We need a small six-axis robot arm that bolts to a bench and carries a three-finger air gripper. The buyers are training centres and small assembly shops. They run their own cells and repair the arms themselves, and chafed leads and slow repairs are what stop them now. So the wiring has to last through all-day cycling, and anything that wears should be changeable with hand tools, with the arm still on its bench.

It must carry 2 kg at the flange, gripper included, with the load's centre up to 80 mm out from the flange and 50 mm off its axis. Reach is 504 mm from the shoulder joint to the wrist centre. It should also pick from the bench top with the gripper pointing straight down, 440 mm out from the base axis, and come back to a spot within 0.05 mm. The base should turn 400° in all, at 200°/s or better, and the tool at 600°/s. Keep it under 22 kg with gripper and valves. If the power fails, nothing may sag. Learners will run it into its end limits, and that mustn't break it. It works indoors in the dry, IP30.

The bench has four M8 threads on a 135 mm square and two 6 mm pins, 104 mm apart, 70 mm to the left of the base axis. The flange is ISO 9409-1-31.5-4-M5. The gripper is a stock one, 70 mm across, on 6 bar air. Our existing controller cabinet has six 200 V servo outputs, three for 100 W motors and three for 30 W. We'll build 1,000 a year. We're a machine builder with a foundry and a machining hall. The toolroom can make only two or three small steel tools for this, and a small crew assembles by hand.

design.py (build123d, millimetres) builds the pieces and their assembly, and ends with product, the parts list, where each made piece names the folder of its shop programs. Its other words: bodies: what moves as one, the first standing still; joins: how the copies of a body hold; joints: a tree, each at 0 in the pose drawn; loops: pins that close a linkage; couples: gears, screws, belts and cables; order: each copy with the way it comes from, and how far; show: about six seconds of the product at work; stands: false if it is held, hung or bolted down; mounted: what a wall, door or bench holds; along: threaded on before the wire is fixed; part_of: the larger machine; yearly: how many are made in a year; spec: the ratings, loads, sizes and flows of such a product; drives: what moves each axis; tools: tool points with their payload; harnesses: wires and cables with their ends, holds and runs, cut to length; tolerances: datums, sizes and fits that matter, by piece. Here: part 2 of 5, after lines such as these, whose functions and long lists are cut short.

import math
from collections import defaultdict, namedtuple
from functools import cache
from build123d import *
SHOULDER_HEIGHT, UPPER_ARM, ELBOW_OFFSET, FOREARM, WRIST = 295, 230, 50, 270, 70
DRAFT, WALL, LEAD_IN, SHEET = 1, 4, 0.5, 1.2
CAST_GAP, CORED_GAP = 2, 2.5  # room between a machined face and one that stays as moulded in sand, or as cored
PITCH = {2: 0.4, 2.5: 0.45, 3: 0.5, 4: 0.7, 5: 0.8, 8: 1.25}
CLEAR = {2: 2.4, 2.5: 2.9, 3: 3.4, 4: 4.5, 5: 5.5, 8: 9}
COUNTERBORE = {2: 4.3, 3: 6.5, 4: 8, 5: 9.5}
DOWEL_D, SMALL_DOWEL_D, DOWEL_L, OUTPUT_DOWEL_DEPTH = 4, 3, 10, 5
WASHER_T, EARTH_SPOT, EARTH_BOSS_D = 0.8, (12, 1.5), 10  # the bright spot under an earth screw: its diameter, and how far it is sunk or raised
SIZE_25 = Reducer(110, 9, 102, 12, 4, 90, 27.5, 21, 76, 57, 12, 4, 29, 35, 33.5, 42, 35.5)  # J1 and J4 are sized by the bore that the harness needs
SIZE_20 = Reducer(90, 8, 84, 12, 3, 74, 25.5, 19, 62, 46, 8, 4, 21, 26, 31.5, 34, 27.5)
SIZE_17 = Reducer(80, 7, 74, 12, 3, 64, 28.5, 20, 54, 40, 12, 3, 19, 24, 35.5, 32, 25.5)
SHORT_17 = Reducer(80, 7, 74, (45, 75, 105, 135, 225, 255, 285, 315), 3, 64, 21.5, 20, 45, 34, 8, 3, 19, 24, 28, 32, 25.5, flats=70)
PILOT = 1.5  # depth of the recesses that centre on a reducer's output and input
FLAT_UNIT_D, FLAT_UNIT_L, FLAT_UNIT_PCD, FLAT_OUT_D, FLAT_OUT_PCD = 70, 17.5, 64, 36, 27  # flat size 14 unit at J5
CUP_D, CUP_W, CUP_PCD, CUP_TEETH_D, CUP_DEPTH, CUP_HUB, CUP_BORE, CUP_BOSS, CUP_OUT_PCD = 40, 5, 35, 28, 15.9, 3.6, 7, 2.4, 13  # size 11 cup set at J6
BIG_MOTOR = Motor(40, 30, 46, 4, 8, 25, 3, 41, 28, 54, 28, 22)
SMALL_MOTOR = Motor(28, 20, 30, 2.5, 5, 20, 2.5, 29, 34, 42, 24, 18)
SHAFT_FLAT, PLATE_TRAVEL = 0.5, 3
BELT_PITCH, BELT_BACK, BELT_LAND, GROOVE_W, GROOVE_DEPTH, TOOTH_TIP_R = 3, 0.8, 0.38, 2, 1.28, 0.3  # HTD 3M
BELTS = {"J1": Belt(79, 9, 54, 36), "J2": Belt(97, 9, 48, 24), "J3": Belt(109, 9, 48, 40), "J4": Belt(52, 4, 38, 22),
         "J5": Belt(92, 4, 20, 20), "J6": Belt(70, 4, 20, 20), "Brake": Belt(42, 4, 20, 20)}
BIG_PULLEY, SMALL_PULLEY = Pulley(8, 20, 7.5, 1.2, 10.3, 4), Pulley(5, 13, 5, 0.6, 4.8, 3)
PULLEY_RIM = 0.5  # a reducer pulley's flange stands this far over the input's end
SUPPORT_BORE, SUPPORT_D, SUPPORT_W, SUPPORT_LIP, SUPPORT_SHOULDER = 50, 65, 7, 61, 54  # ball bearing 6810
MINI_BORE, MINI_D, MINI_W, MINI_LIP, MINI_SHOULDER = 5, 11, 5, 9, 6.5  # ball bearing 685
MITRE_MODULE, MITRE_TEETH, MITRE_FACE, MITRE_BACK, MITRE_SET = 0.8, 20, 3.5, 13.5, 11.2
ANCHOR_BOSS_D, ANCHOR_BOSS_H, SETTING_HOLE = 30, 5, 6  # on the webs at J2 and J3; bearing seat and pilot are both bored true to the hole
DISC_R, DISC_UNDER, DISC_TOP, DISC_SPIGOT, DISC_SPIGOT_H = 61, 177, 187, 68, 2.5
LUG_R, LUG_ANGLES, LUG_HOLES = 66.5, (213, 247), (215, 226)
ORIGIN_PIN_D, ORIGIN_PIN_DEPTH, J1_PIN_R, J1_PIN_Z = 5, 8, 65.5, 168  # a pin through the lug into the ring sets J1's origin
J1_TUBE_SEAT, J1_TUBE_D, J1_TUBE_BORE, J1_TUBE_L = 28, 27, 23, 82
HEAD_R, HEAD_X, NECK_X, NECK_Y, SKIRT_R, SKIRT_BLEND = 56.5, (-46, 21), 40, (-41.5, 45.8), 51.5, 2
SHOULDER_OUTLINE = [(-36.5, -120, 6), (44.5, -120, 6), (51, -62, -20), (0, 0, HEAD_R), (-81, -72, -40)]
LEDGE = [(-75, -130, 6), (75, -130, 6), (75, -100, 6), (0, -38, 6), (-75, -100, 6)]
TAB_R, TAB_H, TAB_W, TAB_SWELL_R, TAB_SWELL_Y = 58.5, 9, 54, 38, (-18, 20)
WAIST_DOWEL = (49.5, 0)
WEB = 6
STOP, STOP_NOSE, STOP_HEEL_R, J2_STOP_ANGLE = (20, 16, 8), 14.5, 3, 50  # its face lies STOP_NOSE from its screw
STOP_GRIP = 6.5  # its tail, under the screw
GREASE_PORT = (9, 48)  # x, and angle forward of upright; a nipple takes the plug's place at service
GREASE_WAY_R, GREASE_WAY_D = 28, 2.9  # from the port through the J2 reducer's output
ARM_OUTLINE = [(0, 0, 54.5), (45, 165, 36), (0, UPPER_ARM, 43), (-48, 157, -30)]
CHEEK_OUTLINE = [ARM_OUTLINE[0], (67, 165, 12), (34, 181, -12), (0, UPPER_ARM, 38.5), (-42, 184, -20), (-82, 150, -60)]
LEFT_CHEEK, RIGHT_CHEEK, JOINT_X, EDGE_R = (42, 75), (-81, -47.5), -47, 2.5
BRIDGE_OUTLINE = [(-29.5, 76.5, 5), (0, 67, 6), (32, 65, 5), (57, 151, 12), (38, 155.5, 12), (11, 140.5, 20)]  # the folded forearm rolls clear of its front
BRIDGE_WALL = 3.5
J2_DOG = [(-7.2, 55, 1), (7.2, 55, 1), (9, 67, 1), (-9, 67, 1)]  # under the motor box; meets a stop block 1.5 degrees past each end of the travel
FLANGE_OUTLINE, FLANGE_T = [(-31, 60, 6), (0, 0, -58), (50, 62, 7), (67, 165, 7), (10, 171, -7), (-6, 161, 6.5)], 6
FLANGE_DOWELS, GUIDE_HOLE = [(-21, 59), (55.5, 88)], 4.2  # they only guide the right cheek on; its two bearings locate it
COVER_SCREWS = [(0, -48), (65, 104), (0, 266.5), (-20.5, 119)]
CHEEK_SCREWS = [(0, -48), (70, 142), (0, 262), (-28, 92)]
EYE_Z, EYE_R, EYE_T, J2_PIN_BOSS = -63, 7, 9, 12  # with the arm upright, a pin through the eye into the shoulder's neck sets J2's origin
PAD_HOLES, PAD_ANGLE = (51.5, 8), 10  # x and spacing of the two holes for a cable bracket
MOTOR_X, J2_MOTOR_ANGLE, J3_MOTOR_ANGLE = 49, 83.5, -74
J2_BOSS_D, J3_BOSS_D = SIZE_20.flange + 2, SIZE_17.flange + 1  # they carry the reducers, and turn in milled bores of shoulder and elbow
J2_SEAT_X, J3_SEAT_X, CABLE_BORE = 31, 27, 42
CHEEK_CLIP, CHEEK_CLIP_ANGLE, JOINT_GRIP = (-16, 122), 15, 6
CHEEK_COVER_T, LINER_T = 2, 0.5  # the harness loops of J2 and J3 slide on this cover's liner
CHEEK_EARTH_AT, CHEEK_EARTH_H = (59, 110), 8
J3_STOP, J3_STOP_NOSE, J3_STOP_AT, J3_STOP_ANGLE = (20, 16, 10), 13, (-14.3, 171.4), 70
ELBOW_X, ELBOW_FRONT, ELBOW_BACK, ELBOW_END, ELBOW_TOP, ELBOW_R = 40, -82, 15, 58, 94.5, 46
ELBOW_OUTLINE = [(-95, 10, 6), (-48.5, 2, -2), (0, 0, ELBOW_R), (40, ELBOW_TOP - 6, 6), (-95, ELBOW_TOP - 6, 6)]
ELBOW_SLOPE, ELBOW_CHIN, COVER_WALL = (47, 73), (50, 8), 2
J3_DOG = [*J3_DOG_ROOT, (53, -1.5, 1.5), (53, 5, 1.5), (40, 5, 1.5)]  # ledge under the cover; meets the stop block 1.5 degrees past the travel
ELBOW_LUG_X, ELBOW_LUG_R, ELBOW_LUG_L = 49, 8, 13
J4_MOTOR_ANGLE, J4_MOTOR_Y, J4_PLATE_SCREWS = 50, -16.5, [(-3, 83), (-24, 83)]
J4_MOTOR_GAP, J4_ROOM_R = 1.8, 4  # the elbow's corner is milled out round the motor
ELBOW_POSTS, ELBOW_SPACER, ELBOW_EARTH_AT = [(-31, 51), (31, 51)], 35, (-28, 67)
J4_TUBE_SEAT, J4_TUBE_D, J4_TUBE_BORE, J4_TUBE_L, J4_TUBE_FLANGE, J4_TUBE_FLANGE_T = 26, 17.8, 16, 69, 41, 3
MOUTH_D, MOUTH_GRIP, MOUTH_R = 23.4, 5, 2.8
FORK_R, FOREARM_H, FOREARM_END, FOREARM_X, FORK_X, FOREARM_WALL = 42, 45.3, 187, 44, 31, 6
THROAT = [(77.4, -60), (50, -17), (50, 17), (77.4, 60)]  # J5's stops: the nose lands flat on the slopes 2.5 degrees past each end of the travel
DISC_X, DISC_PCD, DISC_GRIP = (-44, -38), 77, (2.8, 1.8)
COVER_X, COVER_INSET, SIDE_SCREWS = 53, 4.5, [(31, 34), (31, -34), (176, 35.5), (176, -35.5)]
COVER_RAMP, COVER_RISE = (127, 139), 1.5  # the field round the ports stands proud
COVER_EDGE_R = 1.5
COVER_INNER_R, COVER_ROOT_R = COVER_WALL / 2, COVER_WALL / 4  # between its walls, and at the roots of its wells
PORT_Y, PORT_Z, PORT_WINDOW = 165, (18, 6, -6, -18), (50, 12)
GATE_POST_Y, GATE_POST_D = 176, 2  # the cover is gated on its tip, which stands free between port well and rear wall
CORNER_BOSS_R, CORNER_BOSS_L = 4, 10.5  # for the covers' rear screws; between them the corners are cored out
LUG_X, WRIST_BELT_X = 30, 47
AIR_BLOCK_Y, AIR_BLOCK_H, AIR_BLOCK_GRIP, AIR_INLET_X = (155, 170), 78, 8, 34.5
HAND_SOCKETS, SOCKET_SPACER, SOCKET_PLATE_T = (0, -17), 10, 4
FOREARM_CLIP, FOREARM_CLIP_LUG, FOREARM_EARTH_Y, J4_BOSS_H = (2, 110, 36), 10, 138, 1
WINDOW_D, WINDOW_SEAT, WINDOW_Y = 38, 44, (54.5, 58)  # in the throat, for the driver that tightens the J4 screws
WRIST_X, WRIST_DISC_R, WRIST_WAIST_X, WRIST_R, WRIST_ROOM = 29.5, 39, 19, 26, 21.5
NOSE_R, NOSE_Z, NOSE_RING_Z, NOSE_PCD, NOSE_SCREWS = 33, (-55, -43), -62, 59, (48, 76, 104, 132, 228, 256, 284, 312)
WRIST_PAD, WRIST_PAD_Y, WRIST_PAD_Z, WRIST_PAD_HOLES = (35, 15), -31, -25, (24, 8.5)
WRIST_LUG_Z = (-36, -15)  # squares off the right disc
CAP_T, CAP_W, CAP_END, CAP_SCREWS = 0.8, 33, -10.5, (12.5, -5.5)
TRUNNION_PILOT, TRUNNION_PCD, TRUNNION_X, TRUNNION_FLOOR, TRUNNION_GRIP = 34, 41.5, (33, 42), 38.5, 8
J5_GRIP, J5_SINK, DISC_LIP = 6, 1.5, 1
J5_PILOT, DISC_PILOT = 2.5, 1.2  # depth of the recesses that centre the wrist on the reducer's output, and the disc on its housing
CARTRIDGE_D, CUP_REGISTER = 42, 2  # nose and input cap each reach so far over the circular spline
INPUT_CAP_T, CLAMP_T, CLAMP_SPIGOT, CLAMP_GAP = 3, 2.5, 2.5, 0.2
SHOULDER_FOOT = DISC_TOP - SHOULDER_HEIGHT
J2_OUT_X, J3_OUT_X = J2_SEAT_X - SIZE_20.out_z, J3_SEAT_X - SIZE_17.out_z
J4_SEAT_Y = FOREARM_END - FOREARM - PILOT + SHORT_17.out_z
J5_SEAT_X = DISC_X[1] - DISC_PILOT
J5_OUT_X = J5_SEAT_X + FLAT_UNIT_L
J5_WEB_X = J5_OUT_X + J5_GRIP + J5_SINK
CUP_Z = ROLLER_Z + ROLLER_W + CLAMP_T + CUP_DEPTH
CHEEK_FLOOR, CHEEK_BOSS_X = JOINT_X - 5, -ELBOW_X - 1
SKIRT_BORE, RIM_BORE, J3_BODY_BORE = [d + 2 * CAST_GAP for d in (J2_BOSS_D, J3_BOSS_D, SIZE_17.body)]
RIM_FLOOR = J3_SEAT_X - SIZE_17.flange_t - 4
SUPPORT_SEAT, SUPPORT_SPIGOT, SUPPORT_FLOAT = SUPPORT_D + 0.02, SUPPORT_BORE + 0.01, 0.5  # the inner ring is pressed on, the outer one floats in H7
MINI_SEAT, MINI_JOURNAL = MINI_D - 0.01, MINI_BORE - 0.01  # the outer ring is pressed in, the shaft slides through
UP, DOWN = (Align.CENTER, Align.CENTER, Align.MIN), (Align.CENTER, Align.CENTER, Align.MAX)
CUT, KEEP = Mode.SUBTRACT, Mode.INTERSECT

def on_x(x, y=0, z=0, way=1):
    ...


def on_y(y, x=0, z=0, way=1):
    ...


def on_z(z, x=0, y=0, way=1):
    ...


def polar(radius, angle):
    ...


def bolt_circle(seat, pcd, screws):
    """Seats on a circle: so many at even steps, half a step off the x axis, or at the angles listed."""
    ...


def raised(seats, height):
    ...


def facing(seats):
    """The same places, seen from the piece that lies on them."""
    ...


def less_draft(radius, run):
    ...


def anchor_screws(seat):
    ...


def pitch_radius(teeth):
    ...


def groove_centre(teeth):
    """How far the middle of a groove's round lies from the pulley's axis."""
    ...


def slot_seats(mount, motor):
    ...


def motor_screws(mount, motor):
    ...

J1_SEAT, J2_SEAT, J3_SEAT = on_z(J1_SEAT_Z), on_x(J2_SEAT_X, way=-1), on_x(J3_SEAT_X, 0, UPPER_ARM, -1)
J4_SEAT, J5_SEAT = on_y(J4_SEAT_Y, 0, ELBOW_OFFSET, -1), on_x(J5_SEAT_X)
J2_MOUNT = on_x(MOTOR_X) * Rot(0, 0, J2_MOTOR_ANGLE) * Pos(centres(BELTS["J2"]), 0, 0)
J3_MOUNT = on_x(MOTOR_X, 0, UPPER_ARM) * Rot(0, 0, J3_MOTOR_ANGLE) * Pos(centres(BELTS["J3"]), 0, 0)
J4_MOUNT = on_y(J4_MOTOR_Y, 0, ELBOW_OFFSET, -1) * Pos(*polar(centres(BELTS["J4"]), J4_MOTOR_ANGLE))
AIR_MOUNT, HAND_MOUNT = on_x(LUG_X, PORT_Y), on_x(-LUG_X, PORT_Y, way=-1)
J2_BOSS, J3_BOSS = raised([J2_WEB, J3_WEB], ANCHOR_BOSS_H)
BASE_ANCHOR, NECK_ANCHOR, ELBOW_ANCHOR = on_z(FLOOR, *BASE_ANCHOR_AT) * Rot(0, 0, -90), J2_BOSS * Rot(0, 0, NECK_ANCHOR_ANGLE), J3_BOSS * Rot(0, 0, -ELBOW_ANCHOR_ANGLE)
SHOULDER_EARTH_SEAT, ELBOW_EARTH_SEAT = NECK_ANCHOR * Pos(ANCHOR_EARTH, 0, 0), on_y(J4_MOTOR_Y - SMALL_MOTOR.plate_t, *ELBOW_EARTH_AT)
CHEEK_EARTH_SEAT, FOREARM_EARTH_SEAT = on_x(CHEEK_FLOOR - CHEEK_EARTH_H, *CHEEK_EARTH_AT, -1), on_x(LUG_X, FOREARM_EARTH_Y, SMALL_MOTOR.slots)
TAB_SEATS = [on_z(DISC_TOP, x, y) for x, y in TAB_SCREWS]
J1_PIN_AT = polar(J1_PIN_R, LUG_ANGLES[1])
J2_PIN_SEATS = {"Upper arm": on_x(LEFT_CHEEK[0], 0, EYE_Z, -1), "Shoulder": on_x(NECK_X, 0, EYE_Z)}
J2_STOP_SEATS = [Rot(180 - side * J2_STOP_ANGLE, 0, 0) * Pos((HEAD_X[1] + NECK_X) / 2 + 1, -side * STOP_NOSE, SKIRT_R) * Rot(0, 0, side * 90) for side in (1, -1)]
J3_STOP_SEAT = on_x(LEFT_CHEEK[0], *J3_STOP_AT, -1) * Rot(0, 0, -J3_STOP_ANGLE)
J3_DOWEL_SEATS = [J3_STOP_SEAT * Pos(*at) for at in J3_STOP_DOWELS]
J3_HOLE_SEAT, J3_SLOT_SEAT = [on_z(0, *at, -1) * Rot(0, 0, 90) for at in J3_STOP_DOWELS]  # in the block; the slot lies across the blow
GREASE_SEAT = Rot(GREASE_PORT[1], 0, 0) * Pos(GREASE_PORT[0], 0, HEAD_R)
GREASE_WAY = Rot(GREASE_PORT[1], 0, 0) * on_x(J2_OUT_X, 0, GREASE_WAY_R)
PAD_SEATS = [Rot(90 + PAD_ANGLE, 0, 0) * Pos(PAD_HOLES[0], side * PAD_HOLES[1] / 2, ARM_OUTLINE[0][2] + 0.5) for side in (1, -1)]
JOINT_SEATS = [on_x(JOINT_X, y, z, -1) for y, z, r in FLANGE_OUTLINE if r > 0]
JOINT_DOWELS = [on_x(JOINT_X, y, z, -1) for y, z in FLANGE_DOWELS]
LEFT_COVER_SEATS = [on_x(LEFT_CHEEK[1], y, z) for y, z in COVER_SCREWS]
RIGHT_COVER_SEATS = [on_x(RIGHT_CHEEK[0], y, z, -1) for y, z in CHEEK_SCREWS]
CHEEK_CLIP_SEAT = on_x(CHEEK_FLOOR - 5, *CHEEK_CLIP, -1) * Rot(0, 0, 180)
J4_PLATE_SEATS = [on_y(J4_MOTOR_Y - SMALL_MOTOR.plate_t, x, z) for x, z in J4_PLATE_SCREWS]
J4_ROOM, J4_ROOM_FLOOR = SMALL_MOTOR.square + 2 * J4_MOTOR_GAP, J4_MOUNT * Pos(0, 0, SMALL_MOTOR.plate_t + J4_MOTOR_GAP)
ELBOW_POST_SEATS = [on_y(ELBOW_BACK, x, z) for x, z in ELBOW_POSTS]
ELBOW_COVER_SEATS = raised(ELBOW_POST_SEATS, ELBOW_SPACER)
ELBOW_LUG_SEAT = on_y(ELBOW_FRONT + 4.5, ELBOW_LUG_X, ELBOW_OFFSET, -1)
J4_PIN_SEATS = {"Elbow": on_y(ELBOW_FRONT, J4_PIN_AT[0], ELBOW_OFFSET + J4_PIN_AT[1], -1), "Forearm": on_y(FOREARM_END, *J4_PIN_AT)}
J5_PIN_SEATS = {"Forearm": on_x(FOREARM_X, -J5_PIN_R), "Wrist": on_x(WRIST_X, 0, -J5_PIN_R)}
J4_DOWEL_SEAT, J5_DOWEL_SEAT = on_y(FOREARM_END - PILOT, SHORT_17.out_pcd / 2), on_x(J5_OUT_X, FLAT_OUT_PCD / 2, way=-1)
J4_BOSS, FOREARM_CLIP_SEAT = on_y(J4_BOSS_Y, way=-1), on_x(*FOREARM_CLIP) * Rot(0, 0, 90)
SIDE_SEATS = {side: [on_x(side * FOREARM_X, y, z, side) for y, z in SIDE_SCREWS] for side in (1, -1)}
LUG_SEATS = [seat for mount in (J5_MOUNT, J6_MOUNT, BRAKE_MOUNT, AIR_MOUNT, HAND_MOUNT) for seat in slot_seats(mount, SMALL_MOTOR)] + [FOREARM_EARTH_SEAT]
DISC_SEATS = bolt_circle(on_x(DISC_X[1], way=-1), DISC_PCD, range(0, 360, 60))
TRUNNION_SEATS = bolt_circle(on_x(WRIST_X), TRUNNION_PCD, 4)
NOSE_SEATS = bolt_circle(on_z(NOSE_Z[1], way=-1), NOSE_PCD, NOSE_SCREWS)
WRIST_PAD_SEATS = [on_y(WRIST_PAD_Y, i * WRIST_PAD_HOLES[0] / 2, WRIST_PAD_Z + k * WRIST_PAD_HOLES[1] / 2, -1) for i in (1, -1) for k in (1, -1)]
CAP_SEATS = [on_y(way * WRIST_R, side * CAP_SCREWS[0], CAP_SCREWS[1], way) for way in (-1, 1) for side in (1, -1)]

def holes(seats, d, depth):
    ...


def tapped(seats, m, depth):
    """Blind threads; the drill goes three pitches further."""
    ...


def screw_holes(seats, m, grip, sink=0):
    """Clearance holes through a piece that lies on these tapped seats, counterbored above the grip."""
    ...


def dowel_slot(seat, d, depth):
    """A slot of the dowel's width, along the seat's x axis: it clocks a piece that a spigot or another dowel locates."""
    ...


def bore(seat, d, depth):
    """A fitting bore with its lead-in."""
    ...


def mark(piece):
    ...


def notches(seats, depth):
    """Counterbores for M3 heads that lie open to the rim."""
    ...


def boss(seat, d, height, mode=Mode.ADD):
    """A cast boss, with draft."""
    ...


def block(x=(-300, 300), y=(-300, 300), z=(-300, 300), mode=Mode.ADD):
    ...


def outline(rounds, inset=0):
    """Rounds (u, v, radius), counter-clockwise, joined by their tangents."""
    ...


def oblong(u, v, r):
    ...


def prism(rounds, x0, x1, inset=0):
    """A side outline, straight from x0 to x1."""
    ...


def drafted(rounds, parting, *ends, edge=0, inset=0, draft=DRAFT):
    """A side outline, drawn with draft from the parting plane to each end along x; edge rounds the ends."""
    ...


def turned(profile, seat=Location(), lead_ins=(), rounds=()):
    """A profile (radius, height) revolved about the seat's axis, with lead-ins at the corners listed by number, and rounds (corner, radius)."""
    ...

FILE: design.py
def tab_plan():
    """The tabs at the shoulder's foot."""
    with BuildSketch() as plan:
        Circle(TAB_R)
        Rectangle(3 * TAB_R, TAB_W, mode=KEEP)
        fillet([corner for corner in plan.vertices() if abs(corner.Y) > 1], 5)
        with Locations(*[(0, y) for y in TAB_SWELL_Y]):
            Circle(TAB_SWELL_R)
    return plan.sketch


@cache
def waist_disc_outside():
    with BuildPart() as disc:
        add(turned([(0, DISC_UNDER), (DISC_R, DISC_UNDER), (DISC_R - 0.2, DISC_UNDER + 3), (DISC_R - 4, DISC_TOP), (0, DISC_TOP)]))
        with BuildSketch(Plane.XY.offset(DISC_TOP)):  # the shoulder's corners and tabs run on down into the cone
            add(tab_plan())
            add(outline(oblong((1 - NECK_X, NECK_X), NECK_Y, EDGE_R)))
        extrude(amount=DISC_UNDER + 2 - DISC_TOP, taper=-DRAFT)
        first, last = LUG_ANGLES
        lug = [(*polar(LUG_R, first), 6), (*polar(LUG_R - 34, (first + last) / 2), 40), (*polar(LUG_R, last), 6), (*polar(45, last + 15), 3), (*polar(45, first - 15), 3)]
        extrude(on_z(DISC_UNDER) * outline(lug), DISC_TOP - DISC_UNDER - 1, dir=(0, 0, 1), taper=2 * DRAFT)
    return disc.part


def make_waist_disc():
    top, spigot = DISC_TOP + DISC_SPIGOT_H, DISC_SPIGOT / 2 - 0.01
    with BuildPart() as disc:
        add(waist_disc_outside())
        add(turned([(0, DISC_TOP), (spigot, DISC_TOP), (spigot, top), (0, top)], lead_ins=[2]))
        bore(on_z(DISC_UNDER, way=-1), SIZE_25.out_d, PILOT)
        bore(on_z(top), J1_TUBE_SEAT, top - DISC_UNDER)
        holes(bolt_circle(on_z(top), SIZE_25.out_pcd, SIZE_25.out_screws), CLEAR[4], top - DISC_UNDER)
        holes(TAB_SEATS, 4, top - DISC_UNDER)
        holes([on_z(DISC_TOP, *J1_PIN_AT)], ORIGIN_PIN_D, DISC_TOP - DISC_UNDER)
        mark("Waist disc")
        holes(bolt_circle(on_z(DISC_TOP), 2 * LUG_R, LUG_HOLES), 3, DISC_TOP - DISC_UNDER)
        holes([on_z(DISC_TOP, *WAIST_DOWEL)], DOWEL_D, DOWEL_L / 2)
    return disc.part


def make_j1_cable_tube():
    """Lines the reducer's spinning input shaft; it is bonded into its seat with retaining compound, up to its collar."""
    inner, outer, seat = J1_TUBE_BORE / 2, J1_TUBE_D / 2, J1_TUBE_SEAT / 2 - 0.02
    with BuildPart() as tube:
        add(turned([(inner, -J1_TUBE_L), (outer, -J1_TUBE_L), (outer, -11), (seat, -10), (seat, 0), (seat + 2, 0), (seat + 2, 3), (inner, 3)],
                   lead_ins=[1], rounds=[(0, 1.5), (7, MOUTH_R)]))
    return tube.part


def reducer_pulley(belt, unit, rim=2.5):
    """Centred on the reducer's input end, which lies on z = 0; the heads of the big ones are sunk."""
    tip, top, inner = pitch_radius(belt.driven) - BELT_LAND, PULLEY_RIM + belt.width + 0.5, unit.bore / 2 + 0.5
    with BuildPart() as pulley:
        add(turned([(inner, -PILOT), (tip + rim, -PILOT), (tip + rim, PULLEY_RIM), (tip, PULLEY_RIM), (tip, top), (inner, top)]))
        bore(on_z(-PILOT, way=-1), unit.in_d, PILOT)
        if top > pulley_grip(belt):
            holes([on_z(top)], unit.in_d + 1, top - pulley_grip(belt))
        with BuildSketch(Plane.XY.offset(PULLEY_RIM)) as gaps:
            Circle(tip + rim)
            Circle(tip, mode=CUT)
            with PolarLocations(groove_centre(belt.driven), belt.driven):
                Circle(GROOVE_W / 2)
            fillet(gaps.face().inner_wires().vertices(), TOOTH_TIP_R)
        extrude(amount=top, mode=CUT)
        screw_holes(bolt_circle(on_z(0), unit.in_pcd, 4), 3, pulley_grip(belt))
    return pulley.part


def pulley_grip(belt):
    return min(6, PULLEY_RIM + belt.width + 0.5)


def make_j1_reducer_pulley():
    return reducer_pulley(BELTS["J1"], SIZE_25)


def make_large_reducer_pulley():
    return reducer_pulley(BELTS["J2"], SIZE_20)


def make_j3_reducer_pulley():
    return reducer_pulley(BELTS["J3"], SIZE_17)


def make_j4_reducer_pulley():
    return reducer_pulley(BELTS["J4"], SHORT_17, 1.2)


def motor_plate(motor):
    """Its two slots lie along the belt, to tension it."""
    corner, eased, shift = motor.plate_w / 2 - 3, motor.plate_w / 2 - 7, PLATE_TRAVEL / 2
    half = [(corner, corner, 3), (shift, motor.slots, 5.2), (-shift, motor.slots, 5.2), (-eased, eased + 1, 7)]
    with BuildPart() as plate:
        with BuildSketch():
            add(outline(half + [(-u, -v, r) for u, v, r in half]))
            Circle(motor.pilot / 2 + 0.15, mode=CUT)
            with Locations((0, motor.slots), (0, -motor.slots)):
                SlotCenterToCenter(PLATE_TRAVEL, CLEAR[4], mode=CUT)
        extrude(amount=motor.plate_t)
        screw_holes(motor_screws(on_z(0), motor), motor.m, motor.plate_t)
    return plate.part


def make_large_motor_plate():
    return motor_plate(BIG_MOTOR)


def make_small_motor_plate():
    return motor_plate(SMALL_MOTOR)


# ======== Shoulder
def at_stops(rounds, x0, x1):
    """A side outline at each of J2's stops, measured from the stop's face and from the axis."""
    front = Rot(180 - J2_STOP_ANGLE, 0, 0) * prism(rounds, x0, x1)
    return [front, front.mirror(Plane.XZ)]


STOP_PAD = [(-25, 41, 1), (1, 41, 1), (1, SKIRT_R + 0.5, 1), (-15.5, SKIRT_R + 4.5, -STOP_HEEL_R), (-19.5, SKIRT_R + STOP[2], 1), (-25, SKIRT_R + STOP[2], 1)]
STOP_STEP = oblong((-STOP[0], 10), (SKIRT_R, SKIRT_R + 20), STOP_HEEL_R)  # milled; its heel takes the blow off the block's screw


@cache
def shoulder_outside():
    with BuildPart() as neck:
        add(drafted(SHOULDER_OUTLINE, 0, 1 - NECK_X, NECK_X, edge=EDGE_R))
        add(drafted(LEDGE, 0, -NECK_X - 1, NECK_X + 1), mode=KEEP)
    with BuildPart() as tabs:
        with BuildSketch(Plane.XY.offset(SHOULDER_FOOT)):
            add(tab_plan())
        extrude(amount=TAB_H)
    with BuildPart() as relief:  # the neck is narrower than the head on the right side
        block(x=(-60, 1 - NECK_X), z=(-200, -22))
        boss(on_x(0, way=-1), 2 * HEAD_R - 1, 61, CUT)
    with BuildPart() as shoulder:
        add(drafted(SHOULDER_OUTLINE, 0, *HEAD_X, edge=EDGE_R))
        add(relief.part, mode=CUT)
        add(neck.part)
        root = less_draft(SKIRT_R, HEAD_X[1])
        add(turned([(0, 0), (root + SKIRT_BLEND, 0), (root + SKIRT_BLEND, HEAD_X[1]), (root, HEAD_X[1]), (less_draft(SKIRT_R, NECK_X), NECK_X), (0, NECK_X)],
                   on_x(0), rounds=[(3, SKIRT_BLEND)]))
        add(at_stops(STOP_PAD, 0, NECK_X))
        block(z=(-300, SHOULDER_FOOT), mode=CUT)
        add(tabs.part)
    return shoulder.part


@cache
def shoulder_room(stock=0):
    """The skirt's bore and its floor are cored with stock, and milled."""
    floor = J2_OUT_X + PILOT
    with BuildPart() as room:
        add(prism(LEDGE, 0, NECK_X - WALL, WALL + 1))
        block(x=(1 + WALL - NECK_X, HEAD_X[1] - WALL))
        add(prism(SHOULDER_OUTLINE, -NECK_X, NECK_X, WALL + 0.7), mode=KEEP)
        block(z=(-300, SHOULDER_FOOT + 7), mode=CUT)
        holes([on_x(NECK_X)], 2 * HEAD_R - 8, NECK_X - floor + WALL + 1)
        holes([on_x(floor)], SIZE_20.out_d, PILOT + WEB)
        holes([J2_BOSS], ANCHOR_BOSS_D, ANCHOR_BOSS_H)
        holes([GREASE_SEAT], 10, HEAD_R - GREASE_WAY_R - 2)
        holes([J2_PIN_SEATS["Shoulder"]], J2_PIN_BOSS, ORIGIN_PIN_DEPTH + 3)
        with Locations(on_x(floor + stock)):
            Cylinder(SKIRT_BORE / 2 - stock, NECK_X + 5 - floor, align=UP)
    return room.part


def make_shoulder():
    with BuildPart() as shoulder:
        add(shoulder_outside())
        add(shoulder_room(), mode=CUT)
        bore(on_x(J2_OUT_X + PILOT), SIZE_20.out_d, PILOT)
        holes(bolt_circle(on_x(J2_OUT_X), SIZE_20.out_pcd, SIZE_20.out_screws), CLEAR[4], WEB)
        bore(on_x(HEAD_X[0], way=-1), SUPPORT_SEAT, SUPPORT_W + SUPPORT_FLOAT)
        holes([on_x(HEAD_X[0], way=-1)], SUPPORT_LIP, 12)
        bore(on_z(SHOULDER_FOOT, way=-1), DISC_SPIGOT, 7)
        screw_holes(raised(TAB_SEATS, -SHOULDER_HEIGHT), 4, TAB_H)
        holes([on_z(SHOULDER_FOOT, *WAIST_DOWEL, -1)], DOWEL_D, DOWEL_L / 2 + 0.5)
        add(at_stops(STOP_STEP, HEAD_X[1], NECK_X + 1), mode=CUT)
        holes(J2_STOP_SEATS, 4, 8)
        holes([GREASE_SEAT], 4, 8.2)
        holes([GREASE_SEAT], 4 - PITCH[4], HEAD_R - GREASE_WAY_R + 2)
        holes([GREASE_WAY], GREASE_WAY_D, J2_OUT_X - GREASE_PORT[0])
        holes(anchor_screws(NECK_ANCHOR) + [SHOULDER_EARTH_SEAT], 4, ANCHOR_BOSS_H + WEB)
        holes([J2_BOSS], SETTING_HOLE, ANCHOR_BOSS_H + WEB)
        holes([J2_PIN_SEATS["Shoulder"]], ORIGIN_PIN_D, ORIGIN_PIN_DEPTH)
        mark("Shoulder")
    return shoulder.part


def make_stop_block():
    with BuildPart() as stop:
        heel = STOP_NOSE - STOP[0]
        with BuildSketch(Plane.XZ) as side:
            Polygon((heel, 0), (STOP_NOSE, 0), (STOP_NOSE, STOP[2]), (8.5, STOP[2]), (5, STOP_GRIP), (heel, STOP_GRIP), align=None)
            chamfer(side.vertices().sort_by_distance((heel, 0))[0], 2)
            fillet(side.vertices().sort_by_distance((5, STOP_GRIP))[0], 5)
        extrude(amount=STOP[1] / 2, both=True)
        screw_holes([on_z(0)], 4, STOP_GRIP)
    return stop.part


def make_j3_stop_block():
    with BuildPart() as stop:
        block((J3_STOP_NOSE - J3_STOP[0], J3_STOP_NOSE), (-J3_STOP[1] / 2, J3_STOP[1] / 2), (0, J3_STOP[2]))
        chamfer(stop.edges().filter_by(Axis.Z), 1)
        screw_holes([on_z(0)], 4, J3_STOP[2])
        holes([J3_HOLE_SEAT], DOWEL_D, DOWEL_L / 2)
        dowel_slot(J3_SLOT_SEAT, DOWEL_D, DOWEL_L / 2)
    return stop.part


# ======== Upper arm
@cache
def upper_arm_outside():
    inner, outer = LEFT_CHEEK
    with BuildPart() as arm:
        add(drafted(ARM_OUTLINE, inner, outer, edge=EDGE_R))
        add(drafted([(0, EYE_Z, EYE_R), (0, EYE_Z + 15, EYE_R + 1)], inner, inner + EYE_T, edge=1))
        add(Rot(90 + PAD_ANGLE, 0, 0) * drafted(oblong((-9, 9), (45, ARM_OUTLINE[0][2] + 0.5), 1), inner, PAD_HOLES[0] + 4.5))
        add(drafted(BRIDGE_OUTLINE, inner, JOINT_X, inset=-0.8, draft=DRAFT / 2))
        add(prism(FLANGE_OUTLINE, JOINT_X, JOINT_X + FLANGE_T))
        add(drafted(J2_DOG, inner, HEAD_X[1] + 4))
        boss(on_x(inner, way=-1), J2_BOSS_D, inner - J2_SEAT_X)
        boss(on_x(inner, 0, UPPER_ARM, -1), J3_BOSS_D, inner - J3_SEAT_X)
    return arm.part

@cache
def upper_arm_room():
    floor = LEFT_CHEEK[0] + WALL + 0.5
    with BuildPart() as room:
        add(prism(ARM_OUTLINE, floor, LEFT_CHEEK[1] + 5, WALL + 0.7))
        holes(raised(LEFT_COVER_SEATS, 5), 8, 40)
        holes([J3_STOP_SEAT * Pos(6, 0, 0)], 21, 7)
        add(prism(BRIDGE_OUTLINE, JOINT_X - 5, LEFT_CHEEK[0], BRIDGE_WALL))
        holes(slot_seats(J2_MOUNT, BIG_MOTOR) + slot_seats(J3_MOUNT, BIG_MOTOR), 12, MOTOR_X - LEFT_CHEEK[0])
        window, overlap = BIG_MOTOR.square + 2 * CORED_GAP, 6  # the two motors' windows run into one another
        with BuildSketch(J2_MOUNT, J3_MOUNT):
            with Locations((overlap / 2, 0)):
                RectangleRounded(window + PLATE_TRAVEL + overlap, window, 4)
        extrude(amount=LEFT_CHEEK[0] - MOTOR_X)
    return room.part


def make_upper_arm():
    with BuildPart() as arm:
        add(upper_arm_outside())
        add(upper_arm_room(), mode=CUT)
        for seat, unit in ((J2_SEAT, SIZE_20), (J3_SEAT, SIZE_17)):
            bore(seat, unit.body, 20)
            tapped(bolt_circle(seat, unit.pcd, unit.screws), 3, 8)
        holes(slot_seats(J2_MOUNT, BIG_MOTOR) + slot_seats(J3_MOUNT, BIG_MOTOR), 4, MOTOR_X - LEFT_CHEEK[0])
        tapped(LEFT_COVER_SEATS, 3, 8)
        holes(JOINT_SEATS, 5, FLANGE_T)
        holes(JOINT_DOWELS, DOWEL_D, FLANGE_T)
        holes([J2_PIN_SEATS["Upper arm"]], ORIGIN_PIN_D, EYE_T)
        holes(PAD_SEATS, 3, 8)
        holes([J3_STOP_SEAT], 4, 7)
        holes(J3_DOWEL_SEATS, DOWEL_D, 7)
        mark("Upper arm")
    return arm.part


@cache
def right_cheek_outside():
    outer, inner = RIGHT_CHEEK
    with BuildPart() as cheek:
        add(drafted(CHEEK_OUTLINE, inner, outer, edge=EDGE_R))
        add(prism(BRIDGE_OUTLINE, inner, JOINT_X))
        add(prism(FLANGE_OUTLINE, inner, JOINT_X))
        boss(on_x(inner, 0, UPPER_ARM), 2 * ARM_OUTLINE[2][2] - 0.6, CHEEK_BOSS_X - inner)
    return cheek.part


@cache
def right_cheek_room():
    with BuildPart() as room:
        add(prism(CHEEK_OUTLINE, RIGHT_CHEEK[0] - 5, CHEEK_FLOOR, WALL + 0.7))
        add(prism(BRIDGE_OUTLINE, CHEEK_FLOOR, JOINT_X + 5, BRIDGE_WALL))
        holes([CHEEK_EARTH_SEAT], EARTH_BOSS_D, CHEEK_EARTH_H)
        holes(raised(RIGHT_COVER_SEATS, 5), 8, CHEEK_FLOOR - RIGHT_CHEEK[0] + 5)
        with BuildSketch(CHEEK_CLIP_SEAT * Pos(4, 0, 0)):  # lug on the front wall for the cable clip
            SlotCenterToCenter(8, 10)
        extrude(amount=-10, mode=CUT)
        holes(raised(JOINT_SEATS, JOINT_GRIP), 9, 2)
        for z in (0, UPPER_ARM):  # bell mouths for the harness
            add(turned([(0, 0), (CABLE_BORE / 2 + 3, 0), (CABLE_BORE / 2, 3), (CABLE_BORE / 2, 25), (0, 25)], on_x(CHEEK_FLOOR, 0, z)))
    return room.part


CHEEK_SPIGOTS = [on_x(HEAD_X[0]), on_x(-ELBOW_X, 0, UPPER_ARM)]  # the shoulders that the bearings stop on


def make_right_cheek():
    with BuildPart() as cheek:
        add(right_cheek_outside())
        for seat in CHEEK_SPIGOTS:
            add(turned([(0, -2), (SUPPORT_SHOULDER / 2, -2), (SUPPORT_SHOULDER / 2, 0), (SUPPORT_SPIGOT / 2, 0), (SUPPORT_SPIGOT / 2, SUPPORT_W), (0, SUPPORT_W)], seat, [4]))
        add(right_cheek_room(), mode=CUT)
        screw_holes(JOINT_SEATS, 5, JOINT_GRIP)
        holes(facing(JOINT_DOWELS), GUIDE_HOLE, JOINT_X - CHEEK_FLOOR)
        tapped(RIGHT_COVER_SEATS, 3, 8)
        tapped([CHEEK_CLIP_SEAT], 4, 7)
        tapped([CHEEK_EARTH_SEAT], 4, 8.6)
    return cheek.part


def flat_cover(rounds, screws, thickness):
    with BuildPart() as cover:
        with BuildSketch():
            add(outline(rounds, EDGE_R))
            with Locations(*screws):
                Circle(CLEAR[3] / 2, mode=CUT)
        extrude(amount=thickness)
    return cover.part


def make_arm_cover():
    return flat_cover(ARM_OUTLINE, COVER_SCREWS, SHEET)


def make_cheek_cover():
    return flat_cover(CHEEK_OUTLINE, CHEEK_SCREWS, CHEEK_COVER_T)


def make_cheek_liner():
    """A self-adhesive film that keeps the moving wires off the cover's metal."""
    with BuildPart() as liner:
        with BuildSketch():
            add(outline(CHEEK_OUTLINE, WALL + CORED_GAP))
            with Locations(*CHEEK_SCREWS):
                Circle(4 + CAST_GAP, mode=CUT)
        extrude(amount=LINER_T)
    return liner.part


# ======== Elbow
@cache
def elbow_outside():
    with BuildPart() as back:
        block(y=(ELBOW_BACK, 100), z=(ELBOW_CHIN[1] - 2, 200))
        holes([on_x(50)], 2 * ELBOW_R - 2, 100)
    with BuildPart() as elbow:
        add(drafted(ELBOW_OUTLINE, 0, -ELBOW_X, ELBOW_X, edge=1.5))
        add(back.part, mode=CUT)
        add(drafted(J3_DOG, 0, 2 - ELBOW_X, ELBOW_X))
        with BuildSketch(Plane.XZ.offset(-ELBOW_FRONT)):  # lug of the screw that is backed out to park the forearm
            add(outline([(ELBOW_X - 10, ELBOW_OFFSET, ELBOW_LUG_R + 1), (ELBOW_LUG_X, ELBOW_OFFSET, ELBOW_LUG_R)]))
        extrude(amount=-ELBOW_LUG_L)
        block(y=(-300, ELBOW_FRONT), mode=CUT)
    return elbow.part


@cache
def elbow_room(stock=0):
    """The stepped bore round the J3 reducer is milled clear; its rim is cored with stock."""
    floor, flange, body, rim, drum = J3_OUT_X + PILOT, RIM_FLOOR, J3_BODY_BORE / 2, RIM_BORE / 2, ELBOW_R - 0.8
    with BuildPart() as room:
        block((WALL - ELBOW_X, ELBOW_X - WALL), (J4_SEAT_Y + 8.5, ELBOW_BACK + 5), (ELBOW_R - 2, 200))
        block((WALL - ELBOW_X, ELBOW_X - WALL), (J4_SEAT_Y + 8.5, 0))
        with Locations(on_x(0)):
            Cylinder(ELBOW_R - WALL - 1, 2 * (ELBOW_X - WALL))
        add(prism(ELBOW_OUTLINE, -ELBOW_X, ELBOW_X, WALL + 0.5), mode=KEEP)
        block((10 - ELBOW_X, floor - WALL), (0, 60), (ELBOW_CHIN[1] + 4, 60))  # the harness leaves the drum here
        add(turned([(0, J3_OUT_X - WEB), (SIZE_17.out_d / 2, J3_OUT_X - WEB), (SIZE_17.out_d / 2, floor - WALL), (body + WALL, floor - WALL), (body + WALL, flange - WALL),
                    (drum, flange - WALL), (drum, ELBOW_X), (0, ELBOW_X)], on_x(0)), mode=CUT)
        holes([on_x(-ELBOW_X, way=-1)], SUPPORT_D + 9, SUPPORT_W + 3)
        for x, z in J4_PLATE_SCREWS:
            block((x - 5, x + 5), (J4_PLATE_SEATS[0].position.Y - 8, J4_PLATE_SEATS[0].position.Y), (z - 5, 100), CUT)
        x, y, z = ELBOW_EARTH_SEAT.position
        block((-ELBOW_X, x + EARTH_BOSS_D / 2), (y - 8, y), (z - EARTH_BOSS_D / 2, z + EARTH_BOSS_D / 2), CUT)
        block((ELBOW_X - WALL - J4_ROOM_R, ELBOW_X), (J4_ROOM_FLOOR.position.Y, ELBOW_BACK + 5), (ELBOW_TOP - WALL - J4_ROOM_R, ELBOW_TOP), CUT)  # left for the cutter's corner
        for x, z in ELBOW_POSTS:
            block((x - math.copysign(4, x), 2 * x), (ELBOW_BACK - 12, ELBOW_BACK + 5), (z - 4, z + 4), CUT)
        holes([J3_BOSS], ANCHOR_BOSS_D, ANCHOR_BOSS_H)
        for radius, x in ((body, floor), (rim - stock, flange)):
            with Locations(on_x(x)):
                Cylinder(radius, ELBOW_X + 5 - x, align=UP)
    return room.part


def j4_recess():
    """The room for the J4 reducer's flatted flange, on its seat."""
    with BuildSketch() as recess:
        Circle(SHORT_17.flange / 2 + 0.75)
        Rectangle(SHORT_17.flats + 1.5, 100, mode=KEEP)
        fillet(recess.vertices(), 10)
    return J4_SEAT * recess.sketch


def make_elbow():
    with BuildPart() as elbow:
        add(elbow_outside())
        add(elbow_room(), mode=CUT)
        bore(on_x(J3_OUT_X + PILOT), SIZE_17.out_d, PILOT)
        holes(bolt_circle(on_x(J3_OUT_X), SIZE_17.out_pcd, SIZE_17.out_screws), CLEAR[3], WEB)
        bore(on_x(-ELBOW_X, way=-1), SUPPORT_SEAT, SUPPORT_W + SUPPORT_FLOAT)
        holes([on_x(-ELBOW_X, way=-1)], SUPPORT_LIP, 12)
        holes(anchor_screws(ELBOW_ANCHOR), 4, ANCHOR_BOSS_H + WEB)
        holes([J3_BOSS], SETTING_HOLE, ANCHOR_BOSS_H + WEB)
        extrude(j4_recess(), J4_SEAT_Y - ELBOW_FRONT, dir=(0, -1, 0), mode=CUT)
        bore(J4_SEAT, SHORT_17.body, 10)
        holes(bolt_circle(J4_SEAT, SHORT_17.pcd, SHORT_17.screws), 3, 8.5)
        holes([J4_PIN_SEATS["Elbow"]], SMALL_DOWEL_D, 6)
        mark("Elbow")
        holes(J4_PLATE_SEATS + [ELBOW_EARTH_SEAT], 4, 8)
        with BuildSketch(J4_ROOM_FLOOR):
            RectangleRounded(J4_ROOM, J4_ROOM, J4_ROOM_R)
        extrude(amount=J4_ROOM_FLOOR.position.Y - ELBOW_BACK, mode=CUT)
        tapped(ELBOW_POST_SEATS, 3, 7)
        holes(facing([ELBOW_LUG_SEAT]), COUNTERBORE[4], 5)
        holes([ELBOW_LUG_SEAT], 4, ELBOW_LUG_L)
    return elbow.part


def elbow_cover_body(wall=0):
    """The cover's outside, or with a wall the room in it; it is drawn from its mould along +y."""
    side = [(0, ELBOW_CHIN[1] + 4, 5), (ELBOW_CHIN[0] - 1, ELBOW_CHIN[1] + 5, 5), (ELBOW_END - 8, 44, 8), (ELBOW_END - 8, ELBOW_SLOPE[1] + 4, 8),
            (ELBOW_SLOPE[0] - 1, ELBOW_TOP - 6, 5), (0, ELBOW_TOP - 5, 5)]
    with BuildPart() as body:
        add(prism(side, -ELBOW_X - 1, ELBOW_X + 1, wall))
        with BuildSketch():
            half = ELBOW_X - wall
            Polygon((-half - 0.5, -10), (half + 0.5, -10), (half - 1, 65), (1 - half, 65), align=None)
        extrude(amount=100, mode=KEEP)
        ends = body.faces().sort_by(Axis.X)
        fillet(ends[0].edges() + ends[-1].edges(), 3 - wall)
    return body.part


def elbow_cover_room():
    with BuildPart() as room:
        add(elbow_cover_body(COVER_WALL))
        with Locations(*ELBOW_COVER_SEATS):  # the walls of the screw wells
            Cone(4.5, 4.8, ELBOW_END - ELBOW_BACK - ELBOW_SPACER, align=UP, mode=CUT)
    return room.part


def make_elbow_cover():
    with BuildPart() as cover:
        add(elbow_cover_body())
        add(elbow_cover_room(), mode=CUT)
        block(y=(-50, ELBOW_BACK + 0.3), mode=CUT)
        holes([on_x(50)], 2 * ELBOW_R - 1, 100)
        with Locations(*raised(ELBOW_COVER_SEATS, COVER_WALL)):
            Cone(3, 3.25, ELBOW_END - ELBOW_BACK - ELBOW_SPACER, align=UP, mode=CUT)
        screw_holes(ELBOW_COVER_SEATS, 3, COVER_WALL)
    return cover.part


def make_j4_motor_plate():
    slots = [(J4_MOUNT.inverse() * seat).position for seat in J4_PLATE_SEATS]
    corner = SMALL_MOTOR.plate_w / 2 - 3
    with BuildPart() as plate:
        with BuildSketch():
            add(outline([(-corner, -corner, 3), (corner - 0.5, -corner, 3), (corner - 0.5, corner - 0.5, 3), (slots[1].X, slots[1].Y, 5.6)]))
            Circle(SMALL_MOTOR.pilot / 2 + 0.15, mode=CUT)
            with Locations(*[(at.X, at.Y) for at in slots]):
                SlotCenterToCenter(2, CLEAR[4], rotation=J4_MOTOR_ANGLE, mode=CUT)
        extrude(amount=SMALL_MOTOR.plate_t)
        screw_holes(motor_screws(Rot(0, 0, 90), SMALL_MOTOR), SMALL_MOTOR.m, SMALL_MOTOR.plate_t)
    return plate.part


def make_j4_cable_tube():
    """Lines the reducer's spinning input shaft; the output's screws clamp its flange on the forearm's faced boss."""
    inner, outer, seat, flange = J4_TUBE_BORE / 2, J4_TUBE_D / 2, J4_TUBE_SEAT / 2 - 0.01, J4_TUBE_FLANGE / 2
    with BuildPart() as tube:
        add(turned([(inner, -J4_TUBE_L), (outer, -J4_TUBE_L), (outer, -5), (seat, -5), (seat, 0), (flange, 0), (flange, J4_TUBE_FLANGE_T), (inner, J4_TUBE_FLANGE_T)],
                   lead_ins=[3, 6], rounds=[(7, MOUTH_R)]))
        screw_holes(bolt_circle(on_z(0), SHORT_17.out_pcd, SHORT_17.out_screws), 3, J4_TUBE_FLANGE_T)
    return tube.part


def make_bell_mouth():
    """Pressed on the J4 tube's free end, which lies on z = 0."""
    inner, seat = J4_TUBE_BORE / 2, J4_TUBE_D / 2 - 0.04
    with BuildPart() as mouth:
        add(turned([(seat, -MOUTH_GRIP), (MOUTH_D / 2, -MOUTH_GRIP), (MOUTH_D / 2, 3.5), (inner, 3.5), (inner, 0), (seat, 0)], lead_ins=[0, 2], rounds=[(3, MOUTH_R)]))
    return mouth.part


# ======== Forearm
def forearm_outline(inset=0, end=FOREARM_END):
    """As seen at the side faces."""
    high = FOREARM_H - inset
    return [(0, 0, FORK_R - inset), (80, 20 - high, 20), (end - inset - 2, 2 - high, 2), (end - inset - 2, high - 2, 2), (80, high - 20, 20)]


@cache
def forearm_outside():
    with BuildPart() as forearm:
        add(drafted(forearm_outline(-FOREARM_X * math.tan(math.radians(DRAFT)), FOREARM_END + 10), 0, -FOREARM_X, FOREARM_X))
        block(y=(FOREARM_END, 300), mode=CUT)
    return forearm.part


@cache
def forearm_room():
    """The fork's gap, and behind it the motor room"""
    with BuildPart() as gap:
        with BuildSketch(Plane.YZ):
            Polygon((-60, -60), *THROAT, (-60, 60), align=None)
        extrude(amount=FORK_X, both=True)
        fillet([e for e in gap.edges() if abs(e.center().X) > FORK_X - 1 and e.center().Y > 40], 8)
    with BuildPart() as room:
        with BuildSketch(Plane.YZ):
            add(outline(forearm_outline(WALL - 0.3, FOREARM_END - FOREARM_WALL + WALL - 0.3)))
            Polygon((-60, -60), *[(y + WALL + 0.5, z) for y, z in THROAT], (-60, 60), align=None, mode=CUT)
        extrude(amount=FOREARM_X + 5, both=True)
        with BuildSketch(*[on_x(side * (FOREARM_X - CORNER_BOSS_L), way=side) for side in (1, -1)]):
            with Locations(*[(y + 5, z + math.copysign(5, z)) for y, z in SIDE_SCREWS[2:]]):
                RectangleRounded(18, 18, CORNER_BOSS_R)
        extrude(amount=CORNER_BOSS_L + 5, mode=CUT)
        for seat in LUG_SEATS:
            x, y, z = seat.position
            add(prism([(y, z, 5), (y, 2 * z, 6)], min(x, 0.6 * x), max(x, 0.6 * x)), mode=CUT)
        x, y, z = FOREARM_CLIP
        add(prism([(y, z, 5), (y, 2 * z, 6)], x - FOREARM_CLIP_LUG, x), mode=CUT)
        holes([J4_BOSS], J4_TUBE_FLANGE, J4_BOSS_H)
        (front, back), seat, hole = WINDOW_Y, WINDOW_SEAT / 2, WINDOW_D / 2
        holes([on_y(back)], WINDOW_SEAT + 2 * WALL, 5)
        add(gap.part)
        add(turned([(0, front - 10), (seat, front - 10), (seat, front), (hole, front), (hole, back), (seat, back), (seat, back + 5), (0, back + 5)], on_y(0)))
    return room.part


DISC_STEP_Y = 20  # the right prong is cut down to the disc's seat in front of this


def make_forearm():
    with BuildPart() as forearm:
        add(forearm_outside())
        add(forearm_room(), mode=CUT)
        holes([on_x(DISC_X[1])], 2 * FORK_R + 1, 10)
        block((-60, DISC_X[1]), (-60, DISC_STEP_Y), mode=CUT)
        bore(on_x(DISC_X[1], way=-1), FLAT_UNIT_D, 10)
        holes(DISC_SEATS, 3, -DISC_X[1] - FORK_X)
        bore(on_x(FOREARM_X), SUPPORT_SEAT, FOREARM_X - TRUNNION_X[0] + SUPPORT_FLOAT)
        holes([on_x(FOREARM_X)], SUPPORT_LIP, 15)
        bore(on_y(FOREARM_END), SHORT_17.out_d, PILOT)
        holes([J4_BOSS], J4_TUBE_SEAT, FOREARM_WALL)
        holes(bolt_circle(J4_BOSS, SHORT_17.out_pcd, SHORT_17.out_screws), CLEAR[3], FOREARM_WALL)
        holes([J4_DOWEL_SEAT, J4_PIN_SEATS["Forearm"]], SMALL_DOWEL_D, FOREARM_WALL)
        holes([J5_PIN_SEATS["Forearm"]], SMALL_DOWEL_D, FOREARM_X - FORK_X)
        holes([FOREARM_CLIP_SEAT], 4, FOREARM_CLIP_LUG)
        mark("Forearm")
        holes(LUG_SEATS, 4, 0.4 * LUG_X)
        tapped(SIDE_SEATS[1] + SIDE_SEATS[-1], 3, 7)
    return forearm.part


COVER_H = COVER_X + COVER_RISE - FOREARM_X


def forearm_cover_body(wall=0):
    """The cover's outside on z = 0, or with a wall the room in it."""
    low, high, slope = COVER_X - FOREARM_X - wall, COVER_H - wall, COVER_INSET / (COVER_X - FOREARM_X)
    with BuildPart() as body:
        loft([on_z(z) * outline(forearm_outline(slope * z + wall * math.hypot(1, slope))) for z in (0, high + 1)], ruled=True)
        with BuildSketch(Plane.XZ):
            Polygon((-60, low), (COVER_RAMP[0], low), (COVER_RAMP[1], high), (200, high), (200, 20), (-60, 20), align=None)
        extrude(amount=60, both=True, mode=CUT)
        fillet([e for e in body.edges() if e.center().Z > low - 0.01 and round(e.center().X) not in COVER_RAMP], COVER_INNER_R if wall else COVER_EDGE_R)
    return body.part


def port_well(wall=0, floor=0):
    """The well round the fittings or sockets; its wall reaches down to them and shuts the belt room."""
    with BuildPart() as well:
        with BuildSketch(Plane(on_z(COVER_H, PORT_Y))):
            SlotOverall(PORT_WINDOW[0] + 2 * wall, PORT_WINDOW[1] + 2 * wall, rotation=90)
        extrude(amount=floor - COVER_H, taper=DRAFT)
    return well.part


def forearm_cover_room():
    with BuildPart() as room:
        add(forearm_cover_body(COVER_WALL))
        add(port_well(0.6 * COVER_WALL, 0.5), mode=CUT)
        with BuildSketch(on_z(0, GATE_POST_Y)):
            Circle(GATE_POST_D / 2)
        extrude(amount=COVER_H, taper=-DRAFT, mode=CUT)
        fillet(room.faces().sort_by(Axis.Z)[-1].inner_wires().edges(), COVER_ROOT_R)
        for y, z in SIDE_SCREWS:  # the walls of the screw wells
            roof = COVER_H - COVER_WALL - (COVER_RISE if y < COVER_RAMP[0] else 0)
            add(turned([(0, 0), (4.5, 0), (4.7, roof), (6, roof), (6, COVER_H), (0, COVER_H)], on_z(0, y, z), rounds=[(2, COVER_ROOT_R)]), mode=CUT)
    return room.part


def make_forearm_cover():
    with BuildPart() as cover:
        add(forearm_cover_body())
        add(forearm_cover_room(), mode=CUT)
        with Locations(*[(y, z, COVER_WALL) for y, z in SIDE_SCREWS]):
            Cone(3, 3.25, COVER_H - COVER_WALL, align=UP, mode=CUT)
        screw_holes([on_z(0, y, z) for y, z in SIDE_SCREWS], 3, COVER_WALL)
        add(port_well(), mode=CUT)
    return cover.part


AIR_OUTLETS = [on_x(FOREARM_X, PORT_Y, z) for z in PORT_Z]
AIR_FEEDS = [on_y(AIR_BLOCK_Y[0], AIR_INLET_X, z, -1) for z in PORT_Z]


def make_air_block():
    with BuildPart() as manifold:
        block((LUG_X, FOREARM_X), AIR_BLOCK_Y, (-AIR_BLOCK_H / 2, AIR_BLOCK_H / 2))
        holes(AIR_OUTLETS + AIR_FEEDS, 5, 5)
        holes(AIR_OUTLETS, 5 - PITCH[5], FOREARM_X - AIR_INLET_X + 1)
        holes(AIR_FEEDS, 5 - PITCH[5], PORT_Y - AIR_BLOCK_Y[0] + 2.5)
        screw_holes(slot_seats(AIR_MOUNT, SMALL_MOTOR), 4, AIR_BLOCK_GRIP, FOREARM_X - LUG_X - AIR_BLOCK_GRIP)
    return manifold.part


def make_socket_plate():
    with BuildPart() as plate:
        with BuildSketch():
            add(outline([(0, -SMALL_MOTOR.slots, 5), (5, -24, 3), (5, 24, 3), (0, SMALL_MOTOR.slots, 5), (-5, 24, 3), (-5, -24, 3)]))
            with Locations(*[(0, y) for y in HAND_SOCKETS]):
                Circle(4.1, mode=CUT)
        extrude(amount=SOCKET_PLATE_T)
        screw_holes(slot_seats(on_z(0), SMALL_MOTOR), 4, SOCKET_PLATE_T)
    return plate.part


# ======== Wrist
def make_j5_disc():
    """It shuts the J5 reducer, and carries the sealed outer bearing of its input."""
    outer, inner = DISC_X
    with BuildPart() as disc:
        add(turned([(MINI_LIP / 2, outer), (FORK_R, outer), (FORK_R, inner), (MINI_LIP / 2, inner)], on_x(0), [1]))
        holes([on_x(inner)], FLAT_UNIT_D, DISC_PILOT)  # the housing's own chamfer leads it in
        bore(J5_SEAT, MINI_SEAT, J5_SEAT_X - outer - DISC_LIP)
        screw_holes(DISC_SEATS, 3, DISC_GRIP[0])
        notches(raised(DISC_SEATS, DISC_GRIP[0]), 4)
        screw_holes(facing(bolt_circle(J5_SEAT, FLAT_UNIT_PCD, 8)), 3, DISC_GRIP[1], 4)
    return disc.part


@cache
def wrist_outside():
    waist, bottom = WRIST_WAIST_X, NOSE_Z[1]
    with BuildPart() as wrist:
        add(turned([(0, bottom), (NOSE_R, bottom), (NOSE_R, bottom + 7), (WRIST_R - 1, bottom + 14), (0, bottom + 14)]))
        add(prism([(0, 0, WRIST_R), (0, bottom, WRIST_R)], -waist - 1, waist + 1))
        for side in (1, -1):
            add(turned([(0, waist - 2), (WRIST_R - 0.5, waist - 2), (WRIST_R + 2, waist), (WRIST_DISC_R - 1, waist + 1), (WRIST_DISC_R, waist + 2),
                        (WRIST_DISC_R, WRIST_X), (0, WRIST_X)], on_x(0, way=side)))
        with BuildSketch(Plane.XZ):
            with Locations((-waist - 1, WRIST_LUG_Z[0])):
                Rectangle(12, WRIST_LUG_Z[1] - WRIST_LUG_Z[0], align=(Align.MAX, Align.MIN))
        extrude(amount=-WRIST_PAD_Y, both=True, taper=DRAFT)
        with BuildSketch(Plane(on_y(WRIST_PAD_Y + 8, 0, WRIST_PAD_Z, -1))):  # pad for a hose bracket
            RectangleRounded(WRIST_PAD[0] + 1, WRIST_PAD[1] + 1, 2.5)
        extrude(amount=8, taper=3 * DRAFT)
        block(x=(-WRIST_X, WRIST_X), z=(bottom, 100), mode=KEEP)
    return wrist.part


WRIST_BORE_TOP = CUP_Z + CUP_W + INPUT_CAP_T + 3.1


@cache
def wrist_room():
    with BuildPart() as room:
        add(turned([(0, J5_WEB_X), (WRIST_ROOM - 2, J5_WEB_X), (WRIST_ROOM, J5_WEB_X + 2),
                    (WRIST_ROOM, WRIST_WAIST_X - 3), (WRIST_ROOM - 2, WRIST_WAIST_X - 1), (0, WRIST_WAIST_X - 1)], on_x(0)))
        Cylinder(10, 40, align=UP)  # the gears are greased through here
        Cylinder(13, 45, align=DOWN)
    return room.part

def make_wrist():
    with BuildPart() as wrist:
        add(wrist_outside())
        add(wrist_room(), mode=CUT)
        holes([on_x(J5_OUT_X - J5_PILOT)], FLAT_UNIT_D + 1, 10)
        bore(on_x(J5_OUT_X - J5_PILOT, way=-1), FLAT_OUT_D, J5_PILOT)
        screw_holes(bolt_circle(on_x(J5_OUT_X), FLAT_OUT_PCD, 6), 3, J5_GRIP, J5_SINK)
        holes([J5_DOWEL_SEAT], SMALL_DOWEL_D, J5_WEB_X - J5_OUT_X)
        bore(on_x(J5_OUT_X, way=-1), MINI_SEAT, MINI_W)
        holes([on_x(J5_WEB_X)], MINI_LIP, J5_WEB_X - J5_OUT_X)
        holes([J5_PIN_SEATS["Wrist"]], SMALL_DOWEL_D, 5)
        mark("Wrist")
        bore(on_x(WRIST_X), TRUNNION_PILOT, 13)
        tapped(TRUNNION_SEATS, 3, 7)
        bore(on_z(NOSE_Z[1], way=-1), CARTRIDGE_D, WRIST_BORE_TOP - NOSE_Z[1])
        tapped(NOSE_SEATS, 3, 6)
        holes(CAP_SEATS, 3, 8)
        tapped(WRIST_PAD_SEATS, 3, 5)
    return wrist.part


def make_wrist_cap():
    with BuildPart() as cap:
        add(prism([(0, 0, WRIST_R), (0, -30, WRIST_R)], -CAP_W / 2, CAP_W / 2, -CAP_T))
        add(prism([(0, 0, WRIST_R), (0, -30, WRIST_R)], -CAP_W, CAP_W), mode=CUT)
        block(z=(-100, CAP_END), mode=CUT)
        screw_holes(CAP_SEATS, 3, CAP_T)
    return cap.part


def make_trunnion():
    """Each of the cross shaft's bearings is pressed in from its own end, up to a shoulder."""
    start, end = TRUNNION_X
    collar, pilot = start + SUPPORT_W, TRUNNION_PILOT / 2 - 0.01
    with BuildPart() as trunnion:
        add(turned([(MINI_LIP / 2, MITRE_BACK), (9, MITRE_BACK), (9, WRIST_X - 4), (pilot, WRIST_X - 4), (pilot, WRIST_X), (SUPPORT_SPIGOT / 2, WRIST_X),
                    (SUPPORT_SPIGOT / 2, collar), (SUPPORT_SHOULDER / 2, collar), (SUPPORT_SHOULDER / 2, end), (13, end), (13, TRUNNION_FLOOR),
                    (MINI_LIP / 2, TRUNNION_FLOOR)], on_x(0), [3, 5]))
        for seat in (on_x(MITRE_BACK, way=-1), on_x(TRUNNION_FLOOR)):
            bore(seat, MINI_SEAT, MINI_W)
        screw_holes(TRUNNION_SEATS, 3, TRUNNION_GRIP, end - WRIST_X - TRUNNION_GRIP)
    return trunnion.part


def gear_shaft(length, collar, flats):
    """Measured along z from the gears' apex; its bearings lie between the gear and a collar, and it has a flat at each end."""
    r = MINI_JOURNAL / 2
    with BuildPart() as shaft:
        add(turned([(0, 6), (r, 6), (r, collar[0]), (MINI_SHOULDER / 2, collar[0]), (MINI_SHOULDER / 2, collar[1]), (r, collar[1]), (r, length), (0, length)], lead_ins=[1, 6]))
        block(x=(MINI_BORE / 2 - SHAFT_FLAT, 5), z=(0, flats[0]), mode=CUT)
        block(x=(MINI_BORE / 2 - SHAFT_FLAT, 5), z=(flats[1], length), mode=CUT)
    return shaft.part


CROSS_HUB_X = WRIST_BELT_X - SMALL_PULLEY.face / 2 - SMALL_PULLEY.hub_l
CROSS_SHAFT = (LUG_X + SMALL_MOTOR.shaft_l, (TRUNNION_FLOOR, CROSS_HUB_X), (MITRE_BACK - 0.7, CROSS_HUB_X + 0.4))
PINION_SHAFT = (-CUP_Z, (MITRE_BACK + 2 * MINI_W, -CUP_Z - CUP_W - CUP_HUB), (MITRE_BACK - 0.7, -CUP_Z - CUP_W - CUP_HUB + 0.5))


def make_cross_shaft():
    return gear_shaft(*CROSS_SHAFT)


def make_pinion_shaft():
    return gear_shaft(*PINION_SHAFT)
